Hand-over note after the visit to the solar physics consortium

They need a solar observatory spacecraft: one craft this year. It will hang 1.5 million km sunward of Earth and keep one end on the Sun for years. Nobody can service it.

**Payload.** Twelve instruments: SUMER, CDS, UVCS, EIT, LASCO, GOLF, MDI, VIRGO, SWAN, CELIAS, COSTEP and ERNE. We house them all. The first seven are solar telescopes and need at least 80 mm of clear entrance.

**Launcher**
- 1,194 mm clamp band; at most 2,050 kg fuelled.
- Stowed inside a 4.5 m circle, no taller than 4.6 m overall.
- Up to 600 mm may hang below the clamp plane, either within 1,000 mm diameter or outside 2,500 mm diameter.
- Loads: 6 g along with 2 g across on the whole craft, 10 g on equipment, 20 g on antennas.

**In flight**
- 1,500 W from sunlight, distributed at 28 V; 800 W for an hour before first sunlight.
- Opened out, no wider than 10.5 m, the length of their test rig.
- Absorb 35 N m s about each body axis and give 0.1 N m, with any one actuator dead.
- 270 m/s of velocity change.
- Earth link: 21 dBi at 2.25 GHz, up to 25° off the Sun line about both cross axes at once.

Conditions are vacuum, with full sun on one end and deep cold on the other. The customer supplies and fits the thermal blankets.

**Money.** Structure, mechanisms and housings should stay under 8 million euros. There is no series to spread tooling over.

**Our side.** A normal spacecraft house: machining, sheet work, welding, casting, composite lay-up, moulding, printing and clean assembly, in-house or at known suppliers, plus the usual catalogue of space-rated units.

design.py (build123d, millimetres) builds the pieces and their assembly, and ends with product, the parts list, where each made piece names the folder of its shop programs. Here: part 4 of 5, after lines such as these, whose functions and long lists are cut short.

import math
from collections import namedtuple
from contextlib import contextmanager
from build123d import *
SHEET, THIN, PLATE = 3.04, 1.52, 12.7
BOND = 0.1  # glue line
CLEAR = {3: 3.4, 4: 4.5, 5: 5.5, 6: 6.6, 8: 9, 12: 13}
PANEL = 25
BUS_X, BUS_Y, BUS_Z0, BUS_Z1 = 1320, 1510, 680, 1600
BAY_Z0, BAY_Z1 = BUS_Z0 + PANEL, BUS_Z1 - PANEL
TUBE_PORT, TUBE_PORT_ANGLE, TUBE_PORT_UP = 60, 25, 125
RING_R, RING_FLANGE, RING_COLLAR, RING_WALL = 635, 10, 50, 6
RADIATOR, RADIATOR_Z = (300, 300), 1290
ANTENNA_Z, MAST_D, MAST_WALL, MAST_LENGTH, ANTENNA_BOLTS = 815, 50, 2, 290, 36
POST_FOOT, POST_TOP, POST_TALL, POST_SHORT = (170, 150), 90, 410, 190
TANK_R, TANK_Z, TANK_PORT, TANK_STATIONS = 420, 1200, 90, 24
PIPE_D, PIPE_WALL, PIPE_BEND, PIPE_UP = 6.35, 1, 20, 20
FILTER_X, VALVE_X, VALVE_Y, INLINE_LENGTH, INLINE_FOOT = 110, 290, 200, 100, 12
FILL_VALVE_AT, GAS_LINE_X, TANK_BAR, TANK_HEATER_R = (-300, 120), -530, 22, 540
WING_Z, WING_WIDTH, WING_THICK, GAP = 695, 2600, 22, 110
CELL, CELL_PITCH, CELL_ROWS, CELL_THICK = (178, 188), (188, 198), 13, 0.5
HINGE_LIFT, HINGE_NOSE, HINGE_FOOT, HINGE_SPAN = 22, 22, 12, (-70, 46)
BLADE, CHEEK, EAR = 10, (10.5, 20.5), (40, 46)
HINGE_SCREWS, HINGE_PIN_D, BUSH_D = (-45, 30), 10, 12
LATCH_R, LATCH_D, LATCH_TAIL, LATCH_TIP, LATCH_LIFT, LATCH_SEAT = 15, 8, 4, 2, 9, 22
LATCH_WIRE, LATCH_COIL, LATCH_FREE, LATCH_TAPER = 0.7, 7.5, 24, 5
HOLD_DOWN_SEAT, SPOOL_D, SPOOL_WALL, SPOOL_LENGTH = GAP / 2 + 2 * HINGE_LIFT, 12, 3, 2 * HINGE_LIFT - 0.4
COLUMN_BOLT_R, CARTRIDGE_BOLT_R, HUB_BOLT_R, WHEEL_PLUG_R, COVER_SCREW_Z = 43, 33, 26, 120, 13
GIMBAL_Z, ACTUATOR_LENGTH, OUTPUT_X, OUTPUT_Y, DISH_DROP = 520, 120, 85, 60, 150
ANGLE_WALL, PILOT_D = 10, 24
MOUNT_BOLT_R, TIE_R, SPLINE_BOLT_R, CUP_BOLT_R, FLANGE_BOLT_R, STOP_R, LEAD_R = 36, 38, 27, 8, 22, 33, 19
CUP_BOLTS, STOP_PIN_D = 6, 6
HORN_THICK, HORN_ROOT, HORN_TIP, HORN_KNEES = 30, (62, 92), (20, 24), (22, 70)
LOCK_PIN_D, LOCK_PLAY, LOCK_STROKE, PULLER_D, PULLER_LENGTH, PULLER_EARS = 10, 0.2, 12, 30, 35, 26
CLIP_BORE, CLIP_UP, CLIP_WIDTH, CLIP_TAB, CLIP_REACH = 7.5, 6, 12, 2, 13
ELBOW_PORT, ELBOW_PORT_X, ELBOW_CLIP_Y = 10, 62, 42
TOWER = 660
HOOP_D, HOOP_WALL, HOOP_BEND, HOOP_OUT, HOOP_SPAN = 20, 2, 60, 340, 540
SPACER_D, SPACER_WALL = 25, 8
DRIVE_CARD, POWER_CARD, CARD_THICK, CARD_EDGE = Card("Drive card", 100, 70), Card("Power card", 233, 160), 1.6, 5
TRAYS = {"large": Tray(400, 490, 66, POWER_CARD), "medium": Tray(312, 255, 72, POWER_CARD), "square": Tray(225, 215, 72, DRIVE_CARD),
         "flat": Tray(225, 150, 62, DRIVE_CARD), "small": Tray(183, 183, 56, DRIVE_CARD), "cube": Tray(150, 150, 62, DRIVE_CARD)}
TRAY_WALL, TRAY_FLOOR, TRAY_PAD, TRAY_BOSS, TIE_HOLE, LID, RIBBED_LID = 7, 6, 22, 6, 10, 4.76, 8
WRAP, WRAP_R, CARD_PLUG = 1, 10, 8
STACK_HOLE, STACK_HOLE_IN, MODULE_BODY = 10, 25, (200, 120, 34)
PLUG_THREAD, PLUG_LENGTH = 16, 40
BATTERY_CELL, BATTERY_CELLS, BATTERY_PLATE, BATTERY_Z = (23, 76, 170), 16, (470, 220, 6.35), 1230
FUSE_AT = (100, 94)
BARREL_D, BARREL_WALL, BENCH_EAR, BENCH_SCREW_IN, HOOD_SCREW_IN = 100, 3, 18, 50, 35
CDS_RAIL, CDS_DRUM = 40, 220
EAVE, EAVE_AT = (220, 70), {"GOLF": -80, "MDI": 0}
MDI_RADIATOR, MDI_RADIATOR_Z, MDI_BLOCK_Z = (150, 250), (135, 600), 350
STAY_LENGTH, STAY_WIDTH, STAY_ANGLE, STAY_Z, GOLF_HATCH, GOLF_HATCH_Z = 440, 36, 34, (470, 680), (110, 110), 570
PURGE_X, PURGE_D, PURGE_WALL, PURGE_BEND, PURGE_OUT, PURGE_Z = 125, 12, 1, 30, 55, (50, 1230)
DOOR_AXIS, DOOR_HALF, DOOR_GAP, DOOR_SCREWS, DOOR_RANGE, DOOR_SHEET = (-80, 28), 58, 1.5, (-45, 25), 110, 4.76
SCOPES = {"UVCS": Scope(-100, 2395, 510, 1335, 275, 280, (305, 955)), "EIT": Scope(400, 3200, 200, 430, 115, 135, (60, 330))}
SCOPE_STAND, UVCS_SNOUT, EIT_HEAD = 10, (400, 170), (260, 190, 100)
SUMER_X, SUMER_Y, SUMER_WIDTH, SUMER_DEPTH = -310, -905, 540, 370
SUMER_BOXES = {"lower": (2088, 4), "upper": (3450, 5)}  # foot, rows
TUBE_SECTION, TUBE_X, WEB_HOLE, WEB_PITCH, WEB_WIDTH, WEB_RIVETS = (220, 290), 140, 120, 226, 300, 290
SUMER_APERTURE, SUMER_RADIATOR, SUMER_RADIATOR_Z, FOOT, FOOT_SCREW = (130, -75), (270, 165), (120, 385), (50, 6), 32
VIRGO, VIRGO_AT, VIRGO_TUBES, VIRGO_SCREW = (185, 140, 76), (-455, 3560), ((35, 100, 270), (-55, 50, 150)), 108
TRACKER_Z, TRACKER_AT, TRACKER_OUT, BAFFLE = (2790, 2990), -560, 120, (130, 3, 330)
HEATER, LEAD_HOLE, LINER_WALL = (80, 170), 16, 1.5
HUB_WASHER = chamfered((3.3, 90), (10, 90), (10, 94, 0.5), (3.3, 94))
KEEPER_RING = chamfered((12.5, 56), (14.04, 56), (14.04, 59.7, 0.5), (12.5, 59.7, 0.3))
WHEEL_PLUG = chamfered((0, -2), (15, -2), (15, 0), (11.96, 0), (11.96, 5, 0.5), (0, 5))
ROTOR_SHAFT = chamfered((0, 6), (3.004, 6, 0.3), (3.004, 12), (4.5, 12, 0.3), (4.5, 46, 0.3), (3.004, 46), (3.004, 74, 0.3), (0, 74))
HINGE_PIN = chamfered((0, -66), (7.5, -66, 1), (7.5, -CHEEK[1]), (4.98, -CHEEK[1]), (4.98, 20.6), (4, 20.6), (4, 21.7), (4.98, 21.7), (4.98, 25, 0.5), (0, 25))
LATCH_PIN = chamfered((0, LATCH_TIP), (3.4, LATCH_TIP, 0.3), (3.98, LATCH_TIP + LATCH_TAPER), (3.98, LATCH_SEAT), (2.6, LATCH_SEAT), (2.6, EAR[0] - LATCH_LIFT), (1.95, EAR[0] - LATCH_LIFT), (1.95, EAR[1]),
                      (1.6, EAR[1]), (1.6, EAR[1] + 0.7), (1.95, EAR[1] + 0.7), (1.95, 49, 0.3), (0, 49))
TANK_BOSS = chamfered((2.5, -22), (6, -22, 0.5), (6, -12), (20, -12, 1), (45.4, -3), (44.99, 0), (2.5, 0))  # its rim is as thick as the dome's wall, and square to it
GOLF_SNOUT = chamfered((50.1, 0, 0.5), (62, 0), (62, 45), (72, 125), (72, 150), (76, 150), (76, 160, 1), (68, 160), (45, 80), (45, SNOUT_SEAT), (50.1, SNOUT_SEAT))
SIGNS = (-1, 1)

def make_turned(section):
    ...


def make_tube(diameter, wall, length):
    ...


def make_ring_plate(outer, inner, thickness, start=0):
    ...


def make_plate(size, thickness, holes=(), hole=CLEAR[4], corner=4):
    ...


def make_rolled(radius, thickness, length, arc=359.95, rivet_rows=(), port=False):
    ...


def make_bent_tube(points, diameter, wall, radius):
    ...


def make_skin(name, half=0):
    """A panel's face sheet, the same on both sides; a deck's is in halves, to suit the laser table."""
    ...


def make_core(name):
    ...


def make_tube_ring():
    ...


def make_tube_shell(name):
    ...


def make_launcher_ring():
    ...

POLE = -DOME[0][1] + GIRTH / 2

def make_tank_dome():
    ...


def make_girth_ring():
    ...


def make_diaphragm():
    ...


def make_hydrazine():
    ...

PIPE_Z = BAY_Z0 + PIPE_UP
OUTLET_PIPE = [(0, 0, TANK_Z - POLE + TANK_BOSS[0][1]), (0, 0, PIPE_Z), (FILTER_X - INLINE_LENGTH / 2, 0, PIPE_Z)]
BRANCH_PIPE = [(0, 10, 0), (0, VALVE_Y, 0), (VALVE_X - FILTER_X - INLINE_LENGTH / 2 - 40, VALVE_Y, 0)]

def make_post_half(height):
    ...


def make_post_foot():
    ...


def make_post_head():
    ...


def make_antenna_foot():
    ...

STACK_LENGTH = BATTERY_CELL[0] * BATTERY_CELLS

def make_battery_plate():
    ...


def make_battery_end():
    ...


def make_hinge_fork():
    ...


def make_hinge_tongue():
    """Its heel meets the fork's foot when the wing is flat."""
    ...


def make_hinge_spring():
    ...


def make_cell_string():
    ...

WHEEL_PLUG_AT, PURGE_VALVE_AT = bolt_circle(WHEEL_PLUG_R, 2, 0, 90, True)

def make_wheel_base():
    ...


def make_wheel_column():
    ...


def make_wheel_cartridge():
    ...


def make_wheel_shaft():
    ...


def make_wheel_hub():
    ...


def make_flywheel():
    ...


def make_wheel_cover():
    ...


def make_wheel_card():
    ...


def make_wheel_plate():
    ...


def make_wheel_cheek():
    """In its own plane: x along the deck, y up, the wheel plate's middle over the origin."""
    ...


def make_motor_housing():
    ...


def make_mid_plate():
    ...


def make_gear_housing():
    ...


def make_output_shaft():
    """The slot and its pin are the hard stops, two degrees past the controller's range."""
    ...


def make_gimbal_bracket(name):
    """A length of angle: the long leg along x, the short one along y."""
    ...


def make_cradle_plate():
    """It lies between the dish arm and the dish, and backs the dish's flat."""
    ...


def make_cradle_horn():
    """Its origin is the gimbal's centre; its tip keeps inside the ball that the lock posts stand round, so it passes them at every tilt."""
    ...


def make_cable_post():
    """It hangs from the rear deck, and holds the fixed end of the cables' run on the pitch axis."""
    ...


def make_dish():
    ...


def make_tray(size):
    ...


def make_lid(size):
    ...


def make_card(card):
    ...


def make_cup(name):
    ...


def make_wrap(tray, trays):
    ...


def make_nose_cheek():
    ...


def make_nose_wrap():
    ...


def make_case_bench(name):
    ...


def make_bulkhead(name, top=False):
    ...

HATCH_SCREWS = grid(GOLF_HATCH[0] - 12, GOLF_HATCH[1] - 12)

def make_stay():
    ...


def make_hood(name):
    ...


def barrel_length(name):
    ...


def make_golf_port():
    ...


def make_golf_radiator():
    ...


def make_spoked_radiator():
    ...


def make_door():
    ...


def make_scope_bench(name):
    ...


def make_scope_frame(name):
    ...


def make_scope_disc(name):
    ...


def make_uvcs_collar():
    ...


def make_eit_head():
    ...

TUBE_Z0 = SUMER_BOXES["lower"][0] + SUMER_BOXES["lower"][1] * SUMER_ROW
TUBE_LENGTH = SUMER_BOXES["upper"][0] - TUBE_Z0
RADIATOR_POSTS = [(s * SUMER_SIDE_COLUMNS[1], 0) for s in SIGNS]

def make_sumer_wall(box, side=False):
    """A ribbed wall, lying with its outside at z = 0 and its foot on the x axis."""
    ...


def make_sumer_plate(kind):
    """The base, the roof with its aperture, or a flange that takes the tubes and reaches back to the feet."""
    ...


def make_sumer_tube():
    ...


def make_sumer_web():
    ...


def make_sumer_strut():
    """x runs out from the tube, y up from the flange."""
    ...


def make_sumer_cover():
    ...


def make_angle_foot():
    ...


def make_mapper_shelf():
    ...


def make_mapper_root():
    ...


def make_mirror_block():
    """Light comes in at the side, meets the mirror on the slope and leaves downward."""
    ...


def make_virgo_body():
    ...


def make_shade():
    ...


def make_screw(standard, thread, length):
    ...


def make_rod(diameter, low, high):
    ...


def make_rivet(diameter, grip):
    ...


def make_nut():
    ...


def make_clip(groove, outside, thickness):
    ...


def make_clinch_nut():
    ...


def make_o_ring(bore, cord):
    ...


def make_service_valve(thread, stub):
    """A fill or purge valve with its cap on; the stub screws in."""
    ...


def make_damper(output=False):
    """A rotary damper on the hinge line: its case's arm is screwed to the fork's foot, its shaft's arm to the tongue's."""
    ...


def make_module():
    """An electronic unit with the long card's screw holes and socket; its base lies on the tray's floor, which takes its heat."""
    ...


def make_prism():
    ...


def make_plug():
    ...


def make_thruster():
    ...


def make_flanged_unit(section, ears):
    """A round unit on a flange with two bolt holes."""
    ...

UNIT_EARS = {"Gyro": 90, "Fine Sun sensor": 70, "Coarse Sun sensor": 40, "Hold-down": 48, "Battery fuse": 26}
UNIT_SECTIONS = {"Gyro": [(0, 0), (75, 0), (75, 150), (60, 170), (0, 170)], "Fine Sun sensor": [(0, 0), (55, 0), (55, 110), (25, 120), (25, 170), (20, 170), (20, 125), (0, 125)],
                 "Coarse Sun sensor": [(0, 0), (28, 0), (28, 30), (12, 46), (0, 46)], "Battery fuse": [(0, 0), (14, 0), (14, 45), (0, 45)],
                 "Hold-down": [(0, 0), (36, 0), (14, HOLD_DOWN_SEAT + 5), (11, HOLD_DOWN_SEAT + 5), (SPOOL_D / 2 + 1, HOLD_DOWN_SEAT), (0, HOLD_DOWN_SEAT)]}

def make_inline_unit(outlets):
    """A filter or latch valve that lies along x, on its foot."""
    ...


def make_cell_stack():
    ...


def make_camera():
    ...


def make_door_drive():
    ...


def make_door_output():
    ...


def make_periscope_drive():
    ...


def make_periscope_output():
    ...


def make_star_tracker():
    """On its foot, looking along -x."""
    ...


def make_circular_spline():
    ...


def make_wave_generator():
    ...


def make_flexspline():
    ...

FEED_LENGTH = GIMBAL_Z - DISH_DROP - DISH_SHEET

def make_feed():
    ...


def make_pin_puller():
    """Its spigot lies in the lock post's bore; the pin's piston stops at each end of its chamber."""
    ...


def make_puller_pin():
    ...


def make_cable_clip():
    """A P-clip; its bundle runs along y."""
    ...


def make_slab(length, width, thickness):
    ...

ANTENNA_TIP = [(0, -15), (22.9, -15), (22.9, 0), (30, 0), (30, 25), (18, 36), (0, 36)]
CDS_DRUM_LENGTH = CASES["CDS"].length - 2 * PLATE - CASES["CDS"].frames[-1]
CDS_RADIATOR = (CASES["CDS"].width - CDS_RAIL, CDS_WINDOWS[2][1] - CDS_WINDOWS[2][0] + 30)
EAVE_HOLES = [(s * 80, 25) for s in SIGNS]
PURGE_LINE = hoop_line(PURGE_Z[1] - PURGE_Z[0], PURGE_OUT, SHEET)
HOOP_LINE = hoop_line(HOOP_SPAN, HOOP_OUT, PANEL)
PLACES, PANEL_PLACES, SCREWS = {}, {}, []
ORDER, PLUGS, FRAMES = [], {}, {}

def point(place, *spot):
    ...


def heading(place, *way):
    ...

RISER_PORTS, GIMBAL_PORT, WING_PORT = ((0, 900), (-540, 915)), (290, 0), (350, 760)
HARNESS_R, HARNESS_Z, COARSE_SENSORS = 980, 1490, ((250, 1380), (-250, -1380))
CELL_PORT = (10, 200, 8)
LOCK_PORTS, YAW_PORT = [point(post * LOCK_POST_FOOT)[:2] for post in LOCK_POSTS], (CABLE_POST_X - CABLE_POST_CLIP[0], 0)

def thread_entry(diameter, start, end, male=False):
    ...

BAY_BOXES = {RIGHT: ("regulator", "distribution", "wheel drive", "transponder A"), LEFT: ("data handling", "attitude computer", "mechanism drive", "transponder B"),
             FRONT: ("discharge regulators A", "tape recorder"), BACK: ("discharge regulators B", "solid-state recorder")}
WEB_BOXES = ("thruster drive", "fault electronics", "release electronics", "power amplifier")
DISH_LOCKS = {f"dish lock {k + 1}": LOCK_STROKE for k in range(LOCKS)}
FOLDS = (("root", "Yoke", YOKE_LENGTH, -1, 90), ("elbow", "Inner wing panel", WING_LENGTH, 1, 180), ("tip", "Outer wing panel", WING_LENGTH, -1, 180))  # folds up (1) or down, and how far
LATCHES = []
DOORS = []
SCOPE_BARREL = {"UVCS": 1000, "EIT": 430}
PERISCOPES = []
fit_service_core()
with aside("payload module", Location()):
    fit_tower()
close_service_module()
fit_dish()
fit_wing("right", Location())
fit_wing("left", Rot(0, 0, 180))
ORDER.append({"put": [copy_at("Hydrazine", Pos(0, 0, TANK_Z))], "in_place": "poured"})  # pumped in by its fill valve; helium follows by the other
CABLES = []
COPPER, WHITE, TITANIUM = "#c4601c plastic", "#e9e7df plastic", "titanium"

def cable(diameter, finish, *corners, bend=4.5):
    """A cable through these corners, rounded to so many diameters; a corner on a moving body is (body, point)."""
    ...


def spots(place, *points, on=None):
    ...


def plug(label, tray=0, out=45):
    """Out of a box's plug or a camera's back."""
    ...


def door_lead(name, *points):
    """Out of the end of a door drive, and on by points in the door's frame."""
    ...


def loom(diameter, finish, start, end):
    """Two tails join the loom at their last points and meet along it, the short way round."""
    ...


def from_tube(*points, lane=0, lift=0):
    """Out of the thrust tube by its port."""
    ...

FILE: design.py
def wire_service_module():
    labels = sorted({*WEB_BOXES, *(label for side in BAY_BOXES.values() for label in side)}, key=lambda label: math.atan2(*point(PLUGS[label, 0])[1::-1]))
    for here, there in zip(labels, labels[1:] + labels[:1]):
        loom(10, COPPER, plug(here, 1), plug(there, 0))
    feed = lambda label, tail, diameter=6, finish=COPPER: loom(diameter, finish, plug(label, 2), tail)
    feed("tape recorder", plug("solid-state recorder", 2))
    for k in range(1, 5):
        at = FRAMES[f"wheel {k}"]
        tip, bend = spots(at * WHEEL_PLUG_AT, (0, 0, PLUG_LENGTH), (0, 0, PLUG_LENGTH + 50))
        away = Vector(*heading(at, 0, 0, -1)[:2], 0).normalized()
        feed("wheel drive", [tip, bend, tuple(Vector(bend) + away * 220)], 8)
        cable(2.5, WHITE, *spots(at, (0, 15.5, 24.7), (0, 25, 21.5), (0, 46, 21.5), (0, 58, 21.5)))
        cable(4, WHITE, *spots(at, (0, WHEEL_PLUG_R, 7), (0, WHEEL_PLUG_R, 24), (0, 92, 24)), bend=4)
    for k in (1, 2, 3):
        feed("attitude computer", spots(FRAMES["Gyro", k], (0, 0, 170), (0, 0, 220)))
    for k, word in ((1, "A"), (2, "B")):
        top, (x, y, z), (u, v) = FRAMES["battery", k], ((STACK_LENGTH - BATTERY_CELL[0]) / 2, BATTERY_CELL[1] * 0.75 + 1, BATTERY_CELL[2] + 12), FUSE_AT
        cable(6, COPPER, *spots(top, (x, y, z), (x, y, z + 40), (u, v, z + 40), (u, v, 45)))  # plus, to the fuse
        feed(f"discharge regulators {word}", spots(top, (u - 14, v, 30), (u - 80, v, 30), (u - 80, v, z + 70)))
        cable(6, WHITE, *spots(top, (-x, y, z), (-x, y, z + 40), (-x, -y, z + 40), (-x, -y, z)))  # the two strings in series
        feed(f"discharge regulators {word}", spots(top, (x, -y, z), (x, -y, z + 70)), 6, WHITE)  # minus
        feed("power amplifier", plug(f"transponder {word}", 2), 5, WHITE)
        feed(f"transponder {word}", spots(PLACES["Low-gain antenna"][k - 1], (0, 0, -15), (0, 0, -MAST_LENGTH - 300)), 5, WHITE)
        feed("fault electronics", spots(FRAMES["Coarse Sun sensor", k], (0, 0, 0), (0, 0, -80), (0, (3 - 2 * k) * 150, -80)), 4)
    for k in range(1, 9):
        at = FRAMES["Hold-down", k]
        feed("release electronics", spots(at, (0, 0, 0), (0, 0, -70 - 20 * (k % 2))), 4)

    def thruster(at, shift):
        stub, back = spots(at, (shift, 0, -12), (shift, 0, -48))
        if stub[2] > BUS_Z1:
            return [stub, back, (*back[:2], BAY_Z1 - 10)]
        return [stub, (*back[:2], BAY_Z0 + 70), (math.copysign(HARNESS_R + 20, back[0]), back[1], BAY_Z0 + 70)]

    for at in PLACES["Thruster"]:
        feed("thruster drive", thruster(at, 3.5), 3, WHITE)
    for branch, side in enumerate(SIGNS):
        valve = Pos(VALVE_X, side * VALVE_Y, PIPE_Z)
        tails = [thruster(at, -2) for at in sorted(PLACES["Thruster"][branch::2], key=lambda at: math.atan2(*point(at)[1::-1]) % math.tau)]
        outlet = from_tube(*spots(valve, (INLINE_LENGTH / 2, 0, 0), (INLINE_LENGTH / 2 + 50, 0, 0), (INLINE_LENGTH / 2 + 50, 0, 80)), lane=side * 16)
        for here, there in zip([outlet, *tails], tails):
            loom(PIPE_D, TITANIUM, here, there)
        feed("thruster drive", from_tube(*spots(valve, (0, 0, 17), (0, 0, 90)), lane=side * 8), 4)
    feed("thruster drive", from_tube((FILTER_X, 0, PIPE_Z + 17), (FILTER_X, 0, PIPE_Z + 50), (400, 90, PIPE_Z + 50)), 4)

    (x, y), pole = FILL_VALVE_AT, TANK_Z + POLE - TANK_BOSS[0][1]
    cable(PIPE_D, TITANIUM, (x, -y, BUS_Z0 + 12), (x, -y, PIPE_Z + 35), (GAS_LINE_X, -y, PIPE_Z + 35), (GAS_LINE_X, -y, pole + 50), (0, 0, pole + 50), (0, 0, pole))
    cable(PIPE_D, TITANIUM, (x, y, BUS_Z0 + 12), (x, y, PIPE_Z + 35), (FILTER_X, y, PIPE_Z), (FILTER_X, 17, PIPE_Z))
    heaters = PLACES["Film heater"][:4]
    feed("thruster drive", from_tube(*spots(heaters[0], (0, 0, 0.3), (0, 0, 40), (-40, 0, 250)), lane=-4), 4)
    for here, there in zip(heaters, heaters[1:]):
        cable(4, COPPER, *spots(here, (0, -60, 0.3), (0, -60, 25)), point(Rot(0, 0, 45) * here, 0, 0, 25), *spots(there, (0, 60, 25), (0, 60, 0.3)))

    # Gimbal: the yaw actuator's cables run along the pitch axis from the elbow's clip to the cable post's, so they twist and keep their length
    port = lambda lane: from_tube((GIMBAL_PORT[0], lane, BUS_Z0 - 50), (GIMBAL_PORT[0], lane, PIPE_Z + 75), lane=lane)
    lead = lambda name, on: spots(FRAMES[name], (LEAD_R, 0, 20), (LEAD_R, 0, -45), on=on)
    pick_off = lambda name, on: spots(FRAMES[name], (-28, 0, 107.5), (-58, 0, 107.5), (-58, 0, -45), on=on)
    wall_x, inboard, (_, pick_y, pick_z) = OUTPUT_X - ANGLE_WALL - CLIP_UP, ELBOW_PORT_X - 4, pick_off("dish yaw", None)[1]
    for tail, diameter, lane, side in ((lead, 5, 12, 1), (pick_off, 2.5, 17, -1)):
        feed("mechanism drive", [*tail("dish pitch", None), *port(-lane)], diameter)
        shift, start = side * (CLIP_BORE - diameter) / 2, tail("dish yaw", None)[:2]  # the two lie side by side in the clips
        x, z = YAW_PORT[0] + shift, GIMBAL_Z + shift
        over = [(ELBOW_PORT_X, start[1][1], GIMBAL_Z), (ELBOW_PORT_X, 2 * OUTPUT_Y, GIMBAL_Z)] if tail is lead else [(inboard, pick_y, pick_z), (inboard, pick_y, z)]
        on_elbow = [("dish pitch", p) for p in (*start, *over, (wall_x, ELBOW_CLIP_Y + CLIP_WIDTH, z), (wall_x, 0, z))]
        feed("mechanism drive", from_tube(*on_elbow, (x, 0, z), (x, 0, PIPE_Z + 25), (x, 70 - shift, PIPE_Z + 25), (FILTER_X, 70 - shift, PIPE_Z + 25), lane=lane), diameter)
    feed("power amplifier", [("dish yaw", (0, 0, FEED_LENGTH)), ("dish yaw", (0, 0, GIMBAL_Z - 70)), (0, -60, GIMBAL_Z + 60), (200, -120, GIMBAL_Z + 90), (GIMBAL_PORT[0], -60, GIMBAL_Z + 100), *port(0)], 5, WHITE)

    # Wings: a cable to each panel, which crosses each fold along its hinge line
    for hand, turn in (("right", Location()), ("left", Rot(0, 0, 180))):
        for last in range(len(FOLDS)):
            y, z = WING_PORT[0] + (last - 1) * 8, WING_Z - WING_THICK / 2 - 4
            run = spots(turn, (BUS_X - 160, y, WING_PORT[1]), (BUS_X + 30, y, WING_PORT[1]))
            for k, (fold_name, _, length, *_) in enumerate(FOLDS[:last + 1]):
                inner, line, fold = FRAMES[name := f"{hand} {fold_name}"]
                y_in, y_out, lift = (y, y - 300, fold * HINGE_LIFT) if k % 2 == 0 else (y - 300, y, fold * HINGE_LIFT)
                run += spots(line, *[(-GAP / 2 + 15, y_in, z - WING_Z)] * (k > 0), (0, y_in + (y_out - y_in) / 6, lift), on=inner)
                run += spots(line, (0, y_out + (y_in - y_out) / 6, lift), (GAP / 2 - 15, y_out, z - WING_Z), on=name)
            (x, across, _), root, over = CELL_PORT, line * Pos(GAP / 2, 0, 0), WING_THICK / 2 + 1
            run += spots(root, (x, y_out, z - WING_Z), (x, across + math.copysign(90, y_out - across), z - WING_Z), (x, across + math.copysign(40, y_out - across), z - WING_Z - 14), (x, across, z - WING_Z - 14), (x, across, over), on=name)
            for side in SIGNS:  # a plus and a minus wire, soldered to the two ends of every string
                end = side * (CELL_PITCH[1] * (CELL_ROWS - 1) / 2 + CELL[1] / 2 + 1)
                cable(2, WHITE, *spots(root, (x, across, over), (x, end, over), (length - CELL_PITCH[0] / 2, end, over), on=name), bend=3.5)
            feed("regulator", [*run[:0:-1], *spots(turn, (BUS_X - 260, y, WING_PORT[1]))], 4)


def wire_launch_lock():
    """From the top of each pin puller through its post's foot and the deck."""
    for name, (x, y), lane, up in zip(DISH_LOCKS, LOCK_PORTS, (0, 5, -5), (50, 30, 30)):
        tail = spots(FRAMES[name], *((0, up, PULLER_LENGTH - 10) for up in (PULLER_D / 2, 50)))
        loom(4, COPPER, plug("release electronics", 1), from_tube(*tail, (x, y, BUS_Z0 - 40), (x, y, PIPE_Z + up), lane=lane, lift=20))


def wire_cards():
    for key in PLUGS:
        if key in FRAMES:
            level, tray = FRAMES[key]
            z = tray.depth / 2 + 5
            cable(4, WHITE, *spots(level, (0, tray.height / 2 - 7, z), (0, tray.card.width / 2 - CARD_PLUG, z), (0, tray.card.width / 2 - CARD_PLUG, TRAY_FLOOR + TRAY_BOSS + CARD_THICK + 6)), bend=3.6)
            if key[1]:  # supply and data bus from the tray below, through the floor
                back, hole = tray.height / 2 - 7, tray.height / 2 - STACK_HOLE_IN
                cable(4, COPPER, *spots(level, (0, back, z - tray.depth), (0, hole, z - tray.depth), (0, hole, z), (0, back, z)), bend=3.6)


# ---- Tower

def foot_run(diameter, start, end):
    """White bundles lie on the deck, round the foot of the tower."""
    half, z = TOWER + 16 + 9 * (len(CABLES) % 6), BUS_Z1 + 7
    ends = [Vector(*tail[-1][:2], z) for tail in (start, end)]
    a, b = (math.degrees(math.atan2(e.Y, e.X)) for e in ends)
    turn = (b - a + 180) % 360 - 180
    corners = sorted((w for w in range(-405, 406, 90) if min(a, a + turn) < w < max(a, a + turn)), reverse=turn < 0)
    cable(diameter, WHITE, *start, ends[0], *(Vector((half + 12) * math.sqrt(2), 0, z).rotate(Axis.Z, w) for w in corners), ends[1], *end[::-1])


def down_beside(label, side=1, tray=0):
    """From an upright plug over the box's shoulder, and down beside it."""
    return spots(PLUGS[label, tray], (0, 0, 0), (0, 0, 29), (0, side * (FRAMES[label, tray][1].width / 2 + 22), 29))


def riser(port, lane):
    x, y = RISER_PORTS[port]
    return [(x + lane, y, BUS_Z1 + 12), (x + lane, y, BAY_Z1 - 20)]


def join(diameter, finish, start, *between, bend=4.5):
    """From one tail by the corners between to another tail, which is the last of them."""
    cable(diameter, finish, *start, *between[:-1], *between[-1][::-1], bend=bend)


def wire_tower_foot():
    loom(10, COPPER, plug("distribution", 2), [*plug("tower power A", 0, 35), *riser(0, -12)])
    loom(8, COPPER, plug("distribution", 1), [*plug("tower power B", 0, 35), *riser(0, 12)])
    foot_run(8, plug("tower power A", 1)[:1], plug("SUMER power")[:1])
    join(8, WHITE, plug("CDS electronics"), plug("VIRGO electronics"))
    for label, side, source in (("SWAN electronics", 1, "A1"), ("LASCO electronics", 1, "A1"), ("UVCS electronics", 1, "A1"), ("CDS electronics", -1, "A2"),
                                ("GOLF electronics", 1, "B1"), ("MDI electronics", -1, "B1"), ("CELIAS electronics", 1, "B2")):
        foot_run(8, plug(f"tower power {source[0]}", int(source[1]))[:1], down_beside(label, side))


def wire_sumer():
    front, web, left = SUMER_Y - SUMER_DEPTH / 2 - 6, SUMER_Y - TUBE_SECTION[1] / 2 - 10, SUMER_X - SUMER_WIDTH / 2
    low, high = TUBE_Z0 + PLATE, TUBE_Z0 + TUBE_LENGTH - PLATE
    join(8, WHITE, plug("SUMER power", 1, 36), (-660, -773, 1613), (-660, -773, 1815), plug("SUMER electronics", 1, 0))
    join(6, COPPER, plug("SUMER power", 2, 30), (-48, -820, 1619), (-48, -696, 2060), plug("SUMER processor", 0, 29))
    join(8, WHITE, plug("SUMER electronics", 2), (-640, -845, 1960), (-330, -845, 1985), (-322, -770, 1962), [(-337.5 - 4, -732, 1962), (-337.5 - 4, -750, 1962)])
    join(8, COPPER, plug("SUMER electronics", 2), (-640, -880, 2020), [(SUMER_X - TUBE_X, SUMER_Y, SUMER_BOXES["lower"][0]), (SUMER_X - TUBE_X, SUMER_Y, 2020)])
    for k, z in enumerate(SUMER_RADIATOR_Z):
        x, z = left + 69 + 13 * k, SUMER_BOXES["upper"][0] + z + 40
        cable(12, COPPER, *plug("SUMER electronics", 0, 50 + 13 * k), (-645, -701, 1980), (x, -690, 2100), (x, -690, z), (left - 27, -690, z), (left - 27, -800, z))
    ends = ([(-360, front, 3790), (-440, front, 3825), (left - 30, front, 3815), (left - 30, -1020, 3815)],
            [(-350, front, 3800), (-440, front, 3835), (left - 30, front, 3825), (left - 30, -1020, 3825)],
            [(-314, front, 3850), (-265, front, 3910), (-370, front, 3975), (-365, front, 4021), (-340, -1060, 4021), *door_lead("SUMER door")[::-1]],
            [(-307, front - 8, 3609), (-244, front - 8, 3609)])
    for k, end in enumerate(ends):
        x, edge = SUMER_X - 18 + 7 * k, SUMER_X + (-131, -124, 124, 131)[k]
        cable(6, COPPER, *plug("SUMER processor", 1 + k % 2, 29), (x, -1000, 2060), (x, front, 2060), (x, front, low + 14), (edge, web, low + 30),
              (edge, web, high - 30), (x, front, high - 14), *[(x, front, 3740)] * (k < 3), *end)
    cable(6, COPPER, *plug("SUMER processor", 2, 29), (-295, -1000, 2060), (-295, front - 14, 2060), (-295, front - 14, 2258))


def wire_lasco():
    front = -1106
    along = lambda shift, *points: [(x + shift, front, z) for x, z in points]
    up = lambda shift, count: [(400 + shift, -1060, 2610), *along(shift, (368, 2738), (250, 2835), (232, 3033), (218, 3224), (225, 3474), (293, 3632), (325, 3762))[:count]]
    ends = [*(plug("LASCO", k, 70)[::-1] for k in (0, 2, 1)),
            [*up(12, 1), (255, front - 12, 2830), (235, front - 12, 2925), (275, front - 12, 2925)],
            [*up(0, 3), (225, front - 12, 3175), (275, front - 12, 3175)],
            [*up(-11, 7), *along(0, (290, 3940), (215, 4000), (170, 4030)), (165, -1073, 4088), door_lead("LASCO door 1")[0]],
            [*up(-22, 7), *along(0, (350, 3810), (475, 3848), (490, 4000), (410, 4000)), (384, -1155, 4080), (384, -1073, 4088), door_lead("LASCO door 2")[0]],
            [(600, -860, 2620), (640, -830, 2760), (630, -830, 3990), (645, -783, 4088), door_lead("LASCO door 3")[0]],
            [(610, -1000, 2620), (645, -1033, 2760), (625, -1060, 3080), (645, -1033, 3280), (645, -1033, 3512.5)]]
    for k, end in enumerate(ends):
        x, y = 398 + 17 * k, -TOWER - 20 - 14 * (k % 3)
        cable(12 if k < 3 else 9, COPPER, *plug("LASCO electronics", k % 3, 30), (340 + 32 * k, y - 50, 2090), (x, y, 2220), (x, y, 2590), *end, bend=8)


def wire_mappers():
    for number in (1, 2):
        base, turn = FRAMES["mapper", number], f"periscope {number} turn"
        side = -1 if number == 1 else 1
        tails = [spots(base, (0, 0, 15), (0, 0, -60), (side * 120, 225, -90)),
                 spots(base, (side * 35, 0, 92), (side * 140, 0, 92), (side * 130, 225, 0), (side * 130, 225, -90)),
                 [*spots(base, (0, 55, 187), (0, 55, 235), (0, 0, 255), (0, 0, 290), on=turn), *spots(base, (0, 0, 330), (side * 140, 225, 320), (side * 140, 225, -90))]]
        for k, tail in enumerate(tails):
            if number == 1:
                join(5, COPPER, tail, plug("SWAN electronics", 1 + k % 2))
            else:
                foot_run(5, tail, down_beside("SWAN electronics", 1, 1 + k % 2))
    cable(4, COPPER, *plug("SWAN electronics", 1), (110, -675, 2200), (110, -675, 2900), (125, -662.5, 2970), (165, -662.5, 2970))


def wire_left_side():
    skin = -TOWER - 2.5
    golf = lambda k: [*plug("GOLF electronics", 1 + k % 3, 70), *((-685 - 13 * (k % 2), y + 14 * k - 21, z) for y, z in ((-528, 2503), (-354, 2633), (-355, 2800)))]
    join(12, COPPER, golf(0), plug("GOLF", 0, 70), bend=8)
    join(12, COPPER, golf(1), [(-760, -330, 3050), (-760, -330, 2940)], bend=8)
    join(12, COPPER, golf(2), [(-760, -230, 3050), (-760, -230, 2940)], bend=8)
    for k, y in ((3, -250), (4, -500)):
        cable(4, COPPER, *golf(k)[:-1], (skin, y, 2760), (skin, y, 2825), bend=12)
    mdi = lambda k: [*plug("MDI electronics", 1, 70), *((-690, y + 13 * k, z) for y, z in ((40, 2230), (-20, 2380), (-234, 2490), (-43, 2612), (-25, 2800)))]
    join(12, COPPER, mdi(0), plug("MDI", 0, 70), bend=8)
    join(8, COPPER, mdi(-1), (-776, -100, 2980), (-776, -100, 3863), door_lead("MDI door")[:1], bend=8)
    cable(4, COPPER, *mdi(1)[:-1], (skin, 120, 2760), (skin, 120, 2825), bend=12)
    for k in range(3):
        x, z = point(PLUGS["MTOF", k])[0], point(PLUGS["STOF", k])[2]
        join(6, WHITE, plug("STOF", k), (x, 173, z), (x, 322, z - 10), (x, 322, 3457), plug("MTOF", k))
    join(8, WHITE, plug("MTOF", 0), (-675, 440, 3300), (-675, 440, 2560), (-590, 640, 2400), plug("CELIAS electronics", 1, 70))


def wire_back_and_right():
    for k, (label, tray) in enumerate((label, tray) for label in ("ERNE", "EPHIN", "LION") for tray in (0, 1)):
        start = plug(label, tray)
        x, y = -612 + 9 * (k // 2), start[0][1]
        join(6, COPPER, start, (min(x, start[1][0]), y, start[1][2] - 50), (x, y, 3170), (x, y, 2400), plug("CELIAS electronics", 1 + tray, 70))
    for z in TRACKER_Z:
        join(6, WHITE, plug("tracker electronics", 0), (-620, 680, z), [(-700, 630, z), (-700, 680, z)])
    down = lambda lane: [(-540 + lane, 830, 2640), (-540 + lane, 915, 2300), *riser(1, lane)]
    loom(8, WHITE, plug("attitude computer", 2), [*plug("tracker electronics", 1), *down(10)])
    loom(6, WHITE, plug("attitude computer", 2), [*plug("Sun sensor electronics", 1), (-550, -60, 3900), (-550, 830, 3880), *down(-10)])
    for k in (1, 2):
        join(5, WHITE, plug("Sun sensor electronics", 0), spots(FRAMES["Fine Sun sensor", k], (-55, 0, 41), (-127, 0, 41)))
    join(10, COPPER, plug("CDS electronics", 1), plug("CDS", 0, 600))
    join(6, COPPER, plug("CDS electronics", 1), (318, 720, 2130), (318, 720, 3868), (290, 685, 3868), door_lead("CDS door", (-105, DOOR_AXIS[0] - 43, DOOR_AXIS[1])))
    for k, seat in enumerate(PLACES["Radiometer"]):
        join(6, COPPER, plug("VIRGO electronics", 1), (328, 735 + 7 * k, 2115), (328, 735 + 7 * k, 3480), spots(seat, (0, 0, 0), (0, 0, -76)))
    join(10, COPPER, plug("UVCS electronics", 1, 70), plug("UVCS", 0, 70))
    join(8, COPPER, plug("UVCS electronics", 1, 70), (690, 300, 2250), (690, 380, 2950), plug("EIT", 0, 70))


wire_service_module()
wire_cards()
wire_tower_foot()
wire_sumer()
wire_lasco()
wire_mappers()
wire_left_side()
wire_back_and_right()
wire_launch_lock()

# ================================================================ the product

def made(folder, material, finish, **words):
    return {"folder": folder, "material": material, "finish": finish, **words}


def unit(what, finish, material, grams, threads=None):
    return {"bought": what, "finish": finish, "material": material, "grams": grams, **({"threads": threads} if threads else {})}


def tie_bolt(length):
    return unit(f"long socket cap screw M6 x {length}, A4 stainless", "stainless steel", "stainless steel 316", round(0.22 * length + 3), [thread_entry(6, (0, 0, 24 - length), (0, 0, -length), True)])


def copies(name, piece):
    return [place * piece for place in PLACES[name]]


WINGS = {f"{hand} {fold}": angle for hand in ("right", "left") for fold, *_, angle in FOLDS}
SHOW = [{"move": {latch: LATCH_LIFT for latch in LATCHES}, "seconds": 0.2},
        {"move": WINGS, "seconds": 1.3},
        {"move": {name: 0 for name in WINGS}, "seconds": 1.8},
        {"move": {**{latch: 0 for latch in LATCHES}, **DISH_LOCKS}, "seconds": 0.2},
        {"move": {"dish pitch": 25, "dish yaw": -20, **{door: DOOR_RANGE for door in DOORS}, **{f"wheel {k}": 720 for k in range(1, 5)}}, "seconds": 1.3},
        {"move": {"dish pitch": -15, "dish yaw": 20, **{name: 80 for name in PERISCOPES}, **{f"wheel {k}": 1440 for k in range(1, 5)}}, "seconds": 1.4}]

if __name__ == "__main__":
    assembly = Compound(children=[
        *copies("Rear deck core", make_core("Rear deck")),  # Rear deck core
        *copies("Rear deck left skin", make_skin("Rear deck", -1)),  # Rear deck left skin
        *copies("Rear deck right skin", make_skin("Rear deck", 1)),  # Rear deck right skin
        *copies("Grommet 50", make_tube(50 - BOND, LINER_WALL, PANEL)),  # Grommet 50
        *copies("Grommet 16", make_tube(16 - BOND, LINER_WALL, PANEL)),  # Grommet 16
        *copies("Tube ring", make_tube_ring()),  # Tube ring
        *copies("Thrust tube shell", make_tube_shell("Thrust tube shell")),  # Thrust tube shell
        *copies("Propulsion floor core", make_core("Propulsion floor")),  # Propulsion floor core
        *copies("Propulsion floor skin", make_skin("Propulsion floor")),  # Propulsion floor skin
        *copies("Tube rivet", make_rivet(5, RING_WALL + SHEET)),  # Tube rivet
        *copies("Film heater", make_slab(*HEATER, 0.3)),  # Film heater
        *copies("Launcher ring", make_launcher_ring()),  # Launcher ring
        *copies("Cap screw M8x50", make_screw("ISO4762", 8, 50)),  # Cap screw M8x50
        *copies("Grommet", make_ring_plate(TUBE_PORT - BOND, TUBE_PORT - 5, 8, -6)),  # Grommet
        *copies("Girth ring", make_girth_ring()),  # Girth ring
        *copies("Tank dome", make_tank_dome()),  # Tank dome
        *copies("Tank boss", make_turned(TANK_BOSS)),  # Tank boss
        *copies("Outlet pipe", make_bent_tube(OUTLET_PIPE, PIPE_D, PIPE_WALL, PIPE_BEND)),  # Outlet pipe
        *copies("Diaphragm", make_diaphragm()),  # Diaphragm
        *copies("Fuel filter", make_inline_unit(True)),  # Fuel filter
        *copies("Branch pipe", make_bent_tube(BRANCH_PIPE, PIPE_D, PIPE_WALL, PIPE_BEND)),  # Branch pipe
        *copies("Latch valve", make_inline_unit(False)),  # Latch valve
        *copies("Cap screw M6x20", make_screw("ISO4762", 6, 20)),  # Cap screw M6x20
        *copies("Cap screw M5x35", make_screw("ISO4762", 5, 35)),  # Cap screw M5x35
        *copies("Wheel base", make_wheel_base()),  # Wheel base
        *copies("Column O-ring", make_o_ring(40, 1.5)),  # Column O-ring
        *copies("Wheel column", make_wheel_column()),  # Wheel column
        *copies("Sealing washer", make_ring_plate(7, 4.1, 1)),  # Sealing washer
        *copies("Cap screw M4x12", make_screw("ISO4762", 4, 12)),  # Cap screw M4x12
        *copies("Wheel plug", make_turned(WHEEL_PLUG)),  # Wheel plug
        *copies("Bearing 6001 outer", make_ring_plate(28, 17.5, 8)),  # Bearing 6001 outer
        *copies("Bearing 6001 inner", make_ring_plate(17.1, 12, 8)),  # Bearing 6001 inner
        *copies("Wheel stator", make_ring_plate(55.9, 31, 24, 26)),  # Wheel stator
        *copies("Wheel shaft", make_wheel_shaft()),  # Wheel shaft
        *copies("Wheel rotor", make_ring_plate(30, 16.1, 24, 26)),  # Wheel rotor
        *copies("Wheel cartridge", make_wheel_cartridge()),  # Wheel cartridge
        *copies("Wave spring", make_ring_plate(27.6, 23, 2, 68)),  # Wave spring
        *copies("Keeper ring", make_turned(KEEPER_RING)),  # Keeper ring
        *copies("Wheel card", make_wheel_card()),  # Wheel card
        *copies("Cap screw M3x8", make_screw("ISO4762", 3, 8)),  # Cap screw M3x8
        *copies("Wheel hub", make_wheel_hub()),  # Wheel hub
        *copies("Hub washer", make_turned(HUB_WASHER)),  # Hub washer
        *copies("Cap screw M6x16", make_screw("ISO4762", 6, 16)),  # Cap screw M6x16
        *copies("Flywheel", make_flywheel()),  # Flywheel
        *copies("Connector", make_plug()),  # Connector
        *copies("Purge valve", make_service_valve(5, 6)),  # Purge valve
        *copies("Wheel O-ring", make_o_ring(321, 3)),  # Wheel O-ring
        *copies("Wheel cover", make_wheel_cover()),  # Wheel cover
        *copies("Button screw M3x6", make_screw("ISO7380", 3, 6)),  # Button screw M3x6
        *copies("Wheel plate", make_wheel_plate()),  # Wheel plate
        *copies("Cap screw M5x16", make_screw("ISO4762", 5, 16)),  # Cap screw M5x16
        *copies("Wheel cheek", make_wheel_cheek()),  # Wheel cheek
        *copies("Cap screw M6x35", make_screw("ISO4762", 6, 35)),  # Cap screw M6x35
        *copies("Gyro", make_flanged_unit(UNIT_SECTIONS["Gyro"], UNIT_EARS["Gyro"])),  # Gyro
        *copies("Cap screw M5x20", make_screw("ISO4762", 5, 20)),  # Cap screw M5x20
        *copies("Thruster", make_thruster()),  # Thruster
        *copies("Fill valve", make_service_valve(12, 12)),  # Fill valve
        *copies("Coarse Sun sensor", make_flanged_unit(UNIT_SECTIONS["Coarse Sun sensor"], UNIT_EARS["Coarse Sun sensor"])),  # Coarse Sun sensor
        *copies("Shear web core", make_core("Shear web")),  # Shear web core
        *copies("Shear web skin", make_skin("Shear web")),  # Shear web skin
        *copies("Grommet 150", make_tube(150 - BOND, LINER_WALL, PANEL)),  # Grommet 150
        *copies("Black large tray", make_tray("large")),  # Black large tray
        *copies("Power card", make_card(POWER_CARD)),  # Power card
        *copies("Black large lid", make_lid("large")),  # Black large lid
        *copies("Tie bolt M6x220", make_screw("ISO4762", 6, 220)),  # Tie bolt M6x220
        *copies("Amplifier", make_module()),  # Amplifier
        *copies("Button screw M6x40", make_screw("ISO7380", 6, 40)),  # Button screw M6x40
        *copies("Top deck core", make_core("Top deck")),  # Top deck core
        *copies("Top deck left skin", make_skin("Top deck", -1)),  # Top deck left skin
        *copies("Top deck right skin", make_skin("Top deck", 1)),  # Top deck right skin
        *copies("Grommet 80", make_tube(80 - BOND, LINER_WALL, PANEL)),  # Grommet 80
        *copies("Tower tube shell", make_tube_shell("Tower tube shell")),  # Tower tube shell
        *copies("Tower floor core", make_core("Tower floor")),  # Tower floor core
        *copies("Tower floor skin", make_skin("Tower floor")),  # Tower floor skin
        *copies("Tower roof core", make_core("Tower roof")),  # Tower roof core
        *copies("Tower roof skin", make_skin("Tower roof")),  # Tower roof skin
        *copies("Cap screw M8x35", make_screw("ISO4762", 8, 35)),  # Cap screw M8x35
        *copies("Lower left panel core", make_core("Lower left panel")),  # Lower left panel core
        *copies("Lower left panel skin", make_skin("Lower left panel")),  # Lower left panel skin
        *copies("Upper left panel core", make_core("Upper left panel")),  # Upper left panel core
        *copies("Upper left panel skin", make_skin("Upper left panel")),  # Upper left panel skin
        *copies("Lower right panel core", make_core("Lower right panel")),  # Lower right panel core
        *copies("Lower right panel skin", make_skin("Lower right panel")),  # Lower right panel skin
        *copies("Upper right panel core", make_core("Upper right panel")),  # Upper right panel core
        *copies("Upper right panel skin", make_skin("Upper right panel")),  # Upper right panel skin
        *copies("Lower front panel core", make_core("Lower front panel")),  # Lower front panel core
        *copies("Lower front panel skin", make_skin("Lower front panel")),  # Lower front panel skin
        *copies("Upper front panel core", make_core("Upper front panel")),  # Upper front panel core
        *copies("Upper front panel skin", make_skin("Upper front panel")),  # Upper front panel skin
        *copies("Lower back panel core", make_core("Lower back panel")),  # Lower back panel core
        *copies("Lower back panel skin", make_skin("Lower back panel")),  # Lower back panel skin
        *copies("Upper back panel core", make_core("Upper back panel")),  # Upper back panel core
        *copies("Upper back panel skin", make_skin("Upper back panel")),  # Upper back panel skin
        *copies("Black square tray", make_tray("square")),  # Black square tray
        *copies("Drive card", make_card(DRIVE_CARD)),  # Drive card
        *copies("Black square lid", make_lid("square")),  # Black square lid
        *copies("Tie bolt M6x240", make_screw("ISO4762", 6, 240)),  # Tie bolt M6x240
        *copies("Black flat tray", make_tray("flat")),  # Black flat tray
        *copies("Black flat lid", make_lid("flat")),  # Black flat lid
        *copies("Tie bolt M6x210", make_screw("ISO4762", 6, 210)),  # Tie bolt M6x210
        *copies("Black small tray", make_tray("small")),  # Black small tray
        *copies("Black small lid", make_lid("small")),  # Black small lid
        *copies("Tie bolt M6x190", make_screw("ISO4762", 6, 190)),  # Tie bolt M6x190
        *copies("Pale medium tray", make_tray("medium")),  # Pale medium tray
        *copies("Pale medium lid", make_lid("medium")),  # Pale medium lid
        *copies("Wrapped large tray", make_tray("large")),  # Wrapped large tray
        *copies("Wrapped large lid", make_lid("large")),  # Wrapped large lid
        *copies("Tie bolt M6x280", make_screw("ISO4762", 6, 280)),  # Tie bolt M6x280
        *copies("Protective wrap", make_wrap(TRAYS["large"], 4)),  # Protective wrap
        *copies("Grey medium tray", make_tray("medium")),  # Grey medium tray
        *copies("Grey medium lid", make_lid("medium")),  # Grey medium lid
        *copies("Tie bolt M6x170", make_screw("ISO4762", 6, 170)),  # Tie bolt M6x170
        *copies("Grey square tray", make_tray("square")),  # Grey square tray
        *copies("Grey square lid", make_lid("square")),  # Grey square lid
        *copies("Tie bolt M6x160", make_screw("ISO4762", 6, 160)),  # Tie bolt M6x160
        *copies("Black cube tray", make_tray("cube")),  # Black cube tray
        *copies("Black cube lid", make_lid("cube")),  # Black cube lid
        *copies("Tie bolt M6x140", make_screw("ISO4762", 6, 140)),  # Tie bolt M6x140
        *copies("Grey cube tray", make_tray("cube")),  # Grey cube tray
        *copies("Grey cube lid", make_lid("cube")),  # Grey cube lid
        *copies("Gold small tray", make_tray("small")),  # Gold small tray
        *copies("Gold small lid", make_lid("small")),  # Gold small lid
        *copies("Tie bolt M6x130", make_screw("ISO4762", 6, 130)),  # Tie bolt M6x130
        *copies("Gold cube tray", make_tray("cube")),  # Gold cube tray
        *copies("Gold cube lid", make_lid("cube")),  # Gold cube lid
        *copies("Nose wrap", make_nose_wrap()),  # Nose wrap
        *copies("Nose cheek", make_nose_cheek()),  # Nose cheek
        *copies("Line filter", make_cup("Line filter")),  # Line filter
        *copies("Cap screw M4x35", make_screw("ISO4762", 4, 35)),  # Cap screw M4x35
        *copies("Blanket hoop", make_bent_tube(HOOP_LINE, HOOP_D, HOOP_WALL, HOOP_BEND)),  # Blanket hoop
        *copies("Mapper shelf", make_mapper_shelf()),  # Mapper shelf
        *copies("Clinch nut M4", make_clinch_nut()),  # Clinch nut M4
        *copies("Mapper root", make_mapper_root()),  # Mapper root
        *copies("Button screw M4x10", make_screw("ISO7380", 4, 10)),  # Button screw M4x10
        *copies("Cap screw M6x25", make_screw("ISO4762", 6, 25)),  # Cap screw M6x25
        *copies("Sky mapper body", make_cup("Sky mapper body")),  # Sky mapper body
        *copies("Lyman-alpha detector", make_rod(40, 0, 45)),  # Lyman-alpha detector
        *copies("Periscope drive", make_periscope_drive()),  # Periscope drive
        *copies("Periscope drive output", make_periscope_output()),  # Periscope drive output
        *copies("Cap screw M4x20", make_screw("ISO4762", 4, 20)),  # Cap screw M4x20
        *copies("Mirror block", make_mirror_block()),  # Mirror block
        *copies("Set screw M4x16", make_rod(4, -16, 0)),  # Set screw M4x16
        *copies("Periscope mirror", make_slab(60, 48, 5)),  # Periscope mirror
        *copies("Cap screw M4x30", make_screw("ISO4762", 4, 30)),  # Cap screw M4x30
        *copies("SUMER tube", make_sumer_tube()),  # SUMER tube
        *copies("SUMER web", make_sumer_web()),  # SUMER web
        *copies("Web rivet", make_rivet(4, 2 * SHEET + 0.06)),  # Web rivet
        *copies("SUMER flange", make_sumer_plate("flange")),  # SUMER flange
        *copies("SUMER strut", make_sumer_strut()),  # SUMER strut
        *copies("SUMER lower side", make_sumer_wall("lower", side=True)),  # SUMER lower side
        *copies("SUMER lower wall", make_sumer_wall("lower")),  # SUMER lower wall
        *copies("SUMER base", make_sumer_plate("base")),  # SUMER base
        *copies("Concave mirror", make_rod(130, 0, 25)),  # Concave mirror
        *copies("Camera", make_camera()),  # Camera
        *copies("SUMER cover", make_sumer_cover()),  # SUMER cover
        *copies("Cap screw M3x10", make_screw("ISO4762", 3, 10)),  # Cap screw M3x10
        *copies("SUMER preamplifier", make_cup("SUMER preamplifier")),  # SUMER preamplifier
        *copies("SUMER upper side", make_sumer_wall("upper", side=True)),  # SUMER upper side
        *copies("SUMER upper wall", make_sumer_wall("upper")),  # SUMER upper wall
        *copies("SUMER roof", make_sumer_plate("roof")),  # SUMER roof
        *copies("Fold mirror", make_prism()),  # Fold mirror
        *copies("Grating", make_prism()),  # Grating
        *copies("Door drive", make_door_drive()),  # Door drive
        *copies("Door drive output", make_door_output()),  # Door drive output
        *copies("Door", make_door()),  # Door
        *copies("Cap screw M3x12", make_screw("ISO4762", 3, 12)),  # Cap screw M3x12
        *copies("SUMER heater box", make_cup("SUMER heater box")),  # SUMER heater box
        *copies("Spacer 33", make_tube(SPACER_D, SPACER_WALL, 33)),  # Spacer 33
        *copies("SUMER radiator", make_plate(SUMER_RADIATOR, SHEET, RADIATOR_POSTS)),  # SUMER radiator
        *copies("Button screw M4x45", make_screw("ISO7380", 4, 45)),  # Button screw M4x45
        *copies("Angle foot", make_angle_foot()),  # Angle foot
        *copies("Spacer 90", make_tube(SPACER_D, SPACER_WALL, 90)),  # Spacer 90
        *copies("LASCO bench", make_case_bench("LASCO")),  # LASCO bench
        *copies("LASCO bulkhead", make_bulkhead("LASCO")),  # LASCO bulkhead
        *copies("LASCO top", make_bulkhead("LASCO", top=True)),  # LASCO top
        *copies("Cap screw M5x25", make_screw("ISO4762", 5, 25)),  # Cap screw M5x25
        *copies("LASCO barrel", make_tube(BARREL_D, BARREL_WALL, barrel_length("LASCO"))),  # LASCO barrel
        *copies("Objective", make_rod(BARREL_D - 2 * BARREL_WALL - 2 * BOND, 0, 12)),  # Objective
        *copies("LASCO hood", make_hood("LASCO")),  # LASCO hood
        *copies("LASCO stay", make_stay()),  # LASCO stay
        *copies("Nut M6", make_nut()),  # Nut M6
        *copies("LASCO filter drive", make_cup("LASCO filter drive")),  # LASCO filter drive
        *copies("Spacer 10", make_tube(SPACER_D, SPACER_WALL, 10)),  # Spacer 10
        *copies("Spoked radiator", make_spoked_radiator()),  # Spoked radiator
        *copies("Cap screw M4x25", make_screw("ISO4762", 4, 25)),  # Cap screw M4x25
        *copies("LASCO junction box", make_cup("LASCO junction box")),  # LASCO junction box
        *copies("Purge line", make_bent_tube(PURGE_LINE, PURGE_D, PURGE_WALL, PURGE_BEND)),  # Purge line
        *copies("Tie bolt M6x115", make_screw("ISO4762", 6, 115)),  # Tie bolt M6x115
        *copies("GOLF bench", make_case_bench("GOLF")),  # GOLF bench
        *copies("GOLF bulkhead", make_bulkhead("GOLF")),  # GOLF bulkhead
        *copies("GOLF top", make_bulkhead("GOLF", top=True)),  # GOLF top

        *copies("GOLF barrel", make_tube(BARREL_D, BARREL_WALL, barrel_length("GOLF"))),  # GOLF barrel
        *copies("GOLF hood", make_hood("GOLF")),  # GOLF hood
        *copies("Eave", make_plate(EAVE, THIN, EAVE_HOLES)),  # Eave
        *copies("GOLF snout", make_turned(GOLF_SNOUT)),  # GOLF snout
        *copies("GOLF port", make_golf_port()),  # GOLF port
        *copies("GOLF hatch", make_plate(GOLF_HATCH, THIN, HATCH_SCREWS, CLEAR[3])),  # GOLF hatch
        *copies("GOLF radiator", make_golf_radiator()),  # GOLF radiator
        *copies("Cap screw M6x60", make_screw("ISO4762", 6, 60)),  # Cap screw M6x60
        *copies("MDI bench", make_case_bench("MDI")),  # MDI bench
        *copies("MDI bulkhead", make_bulkhead("MDI")),  # MDI bulkhead
        *copies("MDI top", make_bulkhead("MDI", top=True)),  # MDI top
        *copies("MDI barrel", make_tube(BARREL_D, BARREL_WALL, barrel_length("MDI"))),  # MDI barrel
        *copies("MDI hood", make_hood("MDI")),  # MDI hood
        *copies("MDI lifting block", make_cup("MDI lifting block")),  # MDI lifting block
        *copies("MDI radiator", make_plate(MDI_RADIATOR, THIN)),  # MDI radiator
        *copies("CDS bench", make_case_bench("CDS")),  # CDS bench
        *copies("CDS bulkhead", make_bulkhead("CDS")),  # CDS bulkhead
        *copies("CDS drum", make_tube(CDS_DRUM, BARREL_WALL, CDS_DRUM_LENGTH)),  # CDS drum
        *copies("CDS top", make_bulkhead("CDS", top=True)),  # CDS top
        *copies("CDS barrel", make_tube(BARREL_D, BARREL_WALL, barrel_length("CDS"))),  # CDS barrel
        *copies("CDS hood", make_hood("CDS")),  # CDS hood
        *copies("CDS radiator", make_plate(CDS_RADIATOR, THIN)),  # CDS radiator
        *copies("UVCS bench", make_scope_bench("UVCS")),  # UVCS bench
        *copies("UVCS frame", make_scope_frame("UVCS")),  # UVCS frame
        *copies("UVCS shell", make_rolled(SCOPES["UVCS"].diameter / 2, SHEET, SCOPES["UVCS"].length)),  # UVCS shell
        *copies("UVCS disc", make_scope_disc("UVCS")),  # UVCS disc
        *copies("UVCS barrel", make_tube(BARREL_D, BARREL_WALL, SCOPE_BARREL["UVCS"])),  # UVCS barrel
        *copies("UVCS collar", make_uvcs_collar()),  # UVCS collar
        *copies("UVCS snout", make_rolled(UVCS_SNOUT[0] / 2, THIN, UVCS_SNOUT[1])),  # UVCS snout
        *copies("EIT bench", make_scope_bench("EIT")),  # EIT bench
        *copies("EIT frame", make_scope_frame("EIT")),  # EIT frame
        *copies("EIT shell", make_tube(SCOPES["EIT"].diameter, BARREL_WALL, SCOPES["EIT"].length)),  # EIT shell
        *copies("EIT disc", make_scope_disc("EIT")),  # EIT disc
        *copies("EIT barrel", make_tube(BARREL_D, BARREL_WALL, SCOPE_BARREL["EIT"])),  # EIT barrel
        *copies("EIT collar", make_ring_plate(EIT_HEAD[0] - 2 * BOND, SCOPES["EIT"].diameter + 2 * BOND, PLATE)),  # EIT collar
        *copies("EIT head", make_eit_head()),  # EIT head
        *copies("Star tracker", make_star_tracker()),  # Star tracker
        *copies("Tracker baffle", make_tube(BAFFLE[0], BAFFLE[1], BAFFLE[2])),  # Tracker baffle
        *copies("VIRGO body", make_virgo_body()),  # VIRGO body
        *copies("VIRGO radiometer tube", make_tube(VIRGO_TUBES[0][1], BARREL_WALL, VIRGO_TUBES[0][2])),  # VIRGO radiometer tube
        *copies("Radiometer", make_rod(40, 0, 30)),  # Radiometer
        *copies("VIRGO photometer tube", make_tube(VIRGO_TUBES[1][1], BARREL_WALL, VIRGO_TUBES[1][2])),  # VIRGO photometer tube
        *copies("Shade", make_shade()),  # Shade
        *copies("Fine Sun sensor", make_flanged_unit(UNIT_SECTIONS["Fine Sun sensor"], UNIT_EARS["Fine Sun sensor"])),  # Fine Sun sensor
        *copies("Spacer 205", make_tube(SPACER_D, SPACER_WALL, 205)),  # Spacer 205
        *copies("Sunshield core", make_core("Sunshield")),  # Sunshield core
        *copies("Sunshield skin", make_skin("Sunshield")),  # Sunshield skin
        *copies("Tie bolt M6x245", make_screw("ISO4762", 6, 245)),  # Tie bolt M6x245
        *copies("Cap screw M8x45", make_screw("ISO4762", 8, 45)),  # Cap screw M8x45
        *copies("Wing side panel core", make_core("Wing side panel")),  # Wing side panel core
        *copies("Wing side panel skin", make_skin("Wing side panel")),  # Wing side panel skin
        *copies("Grommet 40", make_tube(40 - BOND, LINER_WALL, PANEL)),  # Grommet 40
        *copies("Converter", make_module()),  # Converter
        *copies("Black medium tray", make_tray("medium")),  # Black medium tray
        *copies("Black medium lid", make_lid("medium")),  # Black medium lid
        *copies("Transponder", make_module()),  # Transponder
        *copies("Hold-down", make_flanged_unit(UNIT_SECTIONS["Hold-down"], UNIT_EARS["Hold-down"])),  # Hold-down
        *copies("Computer", make_module()),  # Computer
        *copies("End panel core", make_core("End panel")),  # End panel core
        *copies("End panel skin", make_skin("End panel")),  # End panel skin
        *copies("Battery plate", make_battery_plate()),  # Battery plate
        *copies("Battery fuse", make_flanged_unit(UNIT_SECTIONS["Battery fuse"], UNIT_EARS["Battery fuse"])),  # Battery fuse
        *copies("Cap screw M5x12", make_screw("ISO4762", 5, 12)),  # Cap screw M5x12
        *copies("Cell stack", make_cell_stack()),  # Cell stack
        *copies("Battery end", make_battery_end()),  # Battery end
        *copies("Battery tie rod", make_rod(6, -410, 0)),  # Battery tie rod
        *copies("Spacer 6", make_tube(SPACER_D, SPACER_WALL, 6)),  # Spacer 6
        *copies("Charger", make_module()),  # Charger
        *copies("Tape recorder", make_module()),  # Tape recorder
        *copies("Antenna foot", make_antenna_foot()),  # Antenna foot
        *copies("Antenna mast", make_tube(MAST_D, MAST_WALL, MAST_LENGTH)),  # Antenna mast
        *copies("Low-gain antenna", make_turned(ANTENNA_TIP)),  # Low-gain antenna
        *copies("Mirror radiator", make_slab(*RADIATOR, 0.3)),  # Mirror radiator
        *copies("Memory", make_module()),  # Memory
        *copies("Corner panel core", make_core("Corner panel")),  # Corner panel core
        *copies("Corner panel skin", make_skin("Corner panel")),  # Corner panel skin
        *copies("Post foot", make_post_foot()),  # Post foot
        *copies("Tall post half", make_post_half(POST_TALL)),  # Tall post half
        *copies("Post head", make_post_head()),  # Post head
        *copies("Short post half", make_post_half(POST_SHORT)),  # Short post half
        *copies("Gimbal mast", make_gimbal_bracket("Gimbal mast")),  # Gimbal mast
        *copies("Motor housing", make_motor_housing()),  # Motor housing
        *copies("Bearing 626 outer", make_ring_plate(19, 10.6, 6)),  # Bearing 626 outer
        *copies("Bearing 626 inner", make_ring_plate(10.2, 6, 6)),  # Bearing 626 inner
        *copies("Stepper stator", make_ring_plate(49.9, 28, 18, 20)),  # Stepper stator
        *copies("Rotor shaft", make_turned(ROTOR_SHAFT)),  # Rotor shaft
        *copies("Stepper rotor", make_ring_plate(27.5, 9.1, 18, 20)),  # Stepper rotor
        *copies("Mid plate", make_mid_plate()),  # Mid plate
        *copies("Circular spline", make_circular_spline()),  # Circular spline
        *copies("Wave generator", make_wave_generator()),  # Wave generator
        *copies("Set screw M3x6", make_rod(3, -6, 0)),  # Set screw M3x6
        *copies("Gear housing", make_gear_housing()),  # Gear housing
        *copies("Bearing 6805 outer", make_ring_plate(37, 29.2, 7)),  # Bearing 6805 outer
        *copies("Bearing 6805 inner", make_ring_plate(28.8, 25, 7)),  # Bearing 6805 inner
        *copies("Stop pin", make_rod(STOP_PIN_D, 0, 20)),  # Stop pin
        *copies("Potentiometer track", make_ring_plate(56, 40, 3, 106)),  # Potentiometer track
        *copies("Potentiometer wiper", make_ring_plate(54, 42, 2.9, 109.1)),  # Potentiometer wiper
        *copies("Output shaft", make_output_shaft()),  # Output shaft
        *copies("Flexspline", make_flexspline()),  # Flexspline
        *copies("Cap screw M4x10", make_screw("ISO4762", 4, 10)),  # Cap screw M4x10
        *copies("Cap screw M4x55", make_screw("ISO4762", 4, 55)),  # Cap screw M4x55
        *copies("Gimbal elbow", make_gimbal_bracket("Gimbal elbow")),  # Gimbal elbow
        *copies("Dish arm", make_gimbal_bracket("Dish arm")),  # Dish arm
        *copies("Grommet 10", make_tube(ELBOW_PORT - BOND, LINER_WALL, ANGLE_WALL)),  # Grommet 10
        *copies("Cable clip", make_cable_clip()),  # Cable clip
        *copies("Cable post", make_cable_post()),  # Cable post
        *copies("Lock post", make_gimbal_bracket("Lock post")),  # Lock post
        *copies("Cradle plate", make_cradle_plate()),  # Cradle plate
        *copies("Cradle horn", make_cradle_horn()),  # Cradle horn
        *copies("Lock bush", make_ring_plate(BUSH_D, LOCK_PIN_D, HORN_TIP[0])),  # Lock bush
        *copies("Pin puller", make_pin_puller()),  # Pin puller
        *copies("Pin puller pin", make_puller_pin()),  # Pin puller pin
        *copies("Dish", make_dish()),  # Dish
        *copies("Dish feed", make_feed()),  # Dish feed
        *copies("Hinge fork", make_hinge_fork()),  # Hinge fork
        *copies("Yoke core", make_core("Yoke")),  # Yoke core
        *copies("Yoke skin", make_skin("Yoke")),  # Yoke skin
        *copies("Grommet 8", make_tube(8 - BOND, LINER_WALL, WING_THICK)),  # Grommet 8
        *copies("Cell string", make_cell_string()),  # Cell string
        *copies("Hinge tongue", make_hinge_tongue()),  # Hinge tongue
        *copies("Hinge bush", make_ring_plate(BUSH_D, HINGE_PIN_D, 2 * BLADE)),  # Hinge bush
        *copies("Latch spring", make_tube(LATCH_COIL, LATCH_WIRE, EAR[0] - LATCH_SEAT)),  # Latch spring
        *copies("Latch pin", make_turned(LATCH_PIN)),  # Latch pin
        *copies("Latch clip", make_clip(3.2, 7, 0.6)),  # Latch clip
        *copies("Hinge pin", make_turned(HINGE_PIN)),  # Hinge pin
        *copies("Hinge clip", make_clip(8, 16, 1)),  # Hinge clip
        *copies("Hinge spring", make_hinge_spring()),  # Hinge spring
        *copies("Damper", make_damper()),  # Damper
        *copies("Damper shaft", make_damper(output=True)),  # Damper shaft
        *copies("Inner wing panel core", make_core("Inner wing panel")),  # Inner wing panel core
        *copies("Inner wing panel skin", make_skin("Inner wing panel")),  # Inner wing panel skin
        *copies("Hold-down spool", make_tube(SPOOL_D, SPOOL_WALL, SPOOL_LENGTH)),  # Hold-down spool
        *copies("Outer wing panel core", make_core("Outer wing panel")),  # Outer wing panel core
        *copies("Outer wing panel skin", make_skin("Outer wing panel")),  # Outer wing panel skin
        *copies("Hydrazine", make_hydrazine()),  # Hydrazine
    ])

    product = {
        "name": "SOHO solar observatory spacecraft",
        "yearly": 1,
        "pieces": {
            "Rear deck left skin": made("rear_deck_left_skin", "aluminium 5052-H32", "#55565a paint"),
            "Rear deck right skin": made("rear_deck_right_skin", "aluminium 5052-H32", "#55565a paint"),
            "Top deck left skin": made("top_deck_left_skin", "aluminium 5052-H32", "#55565a paint"),
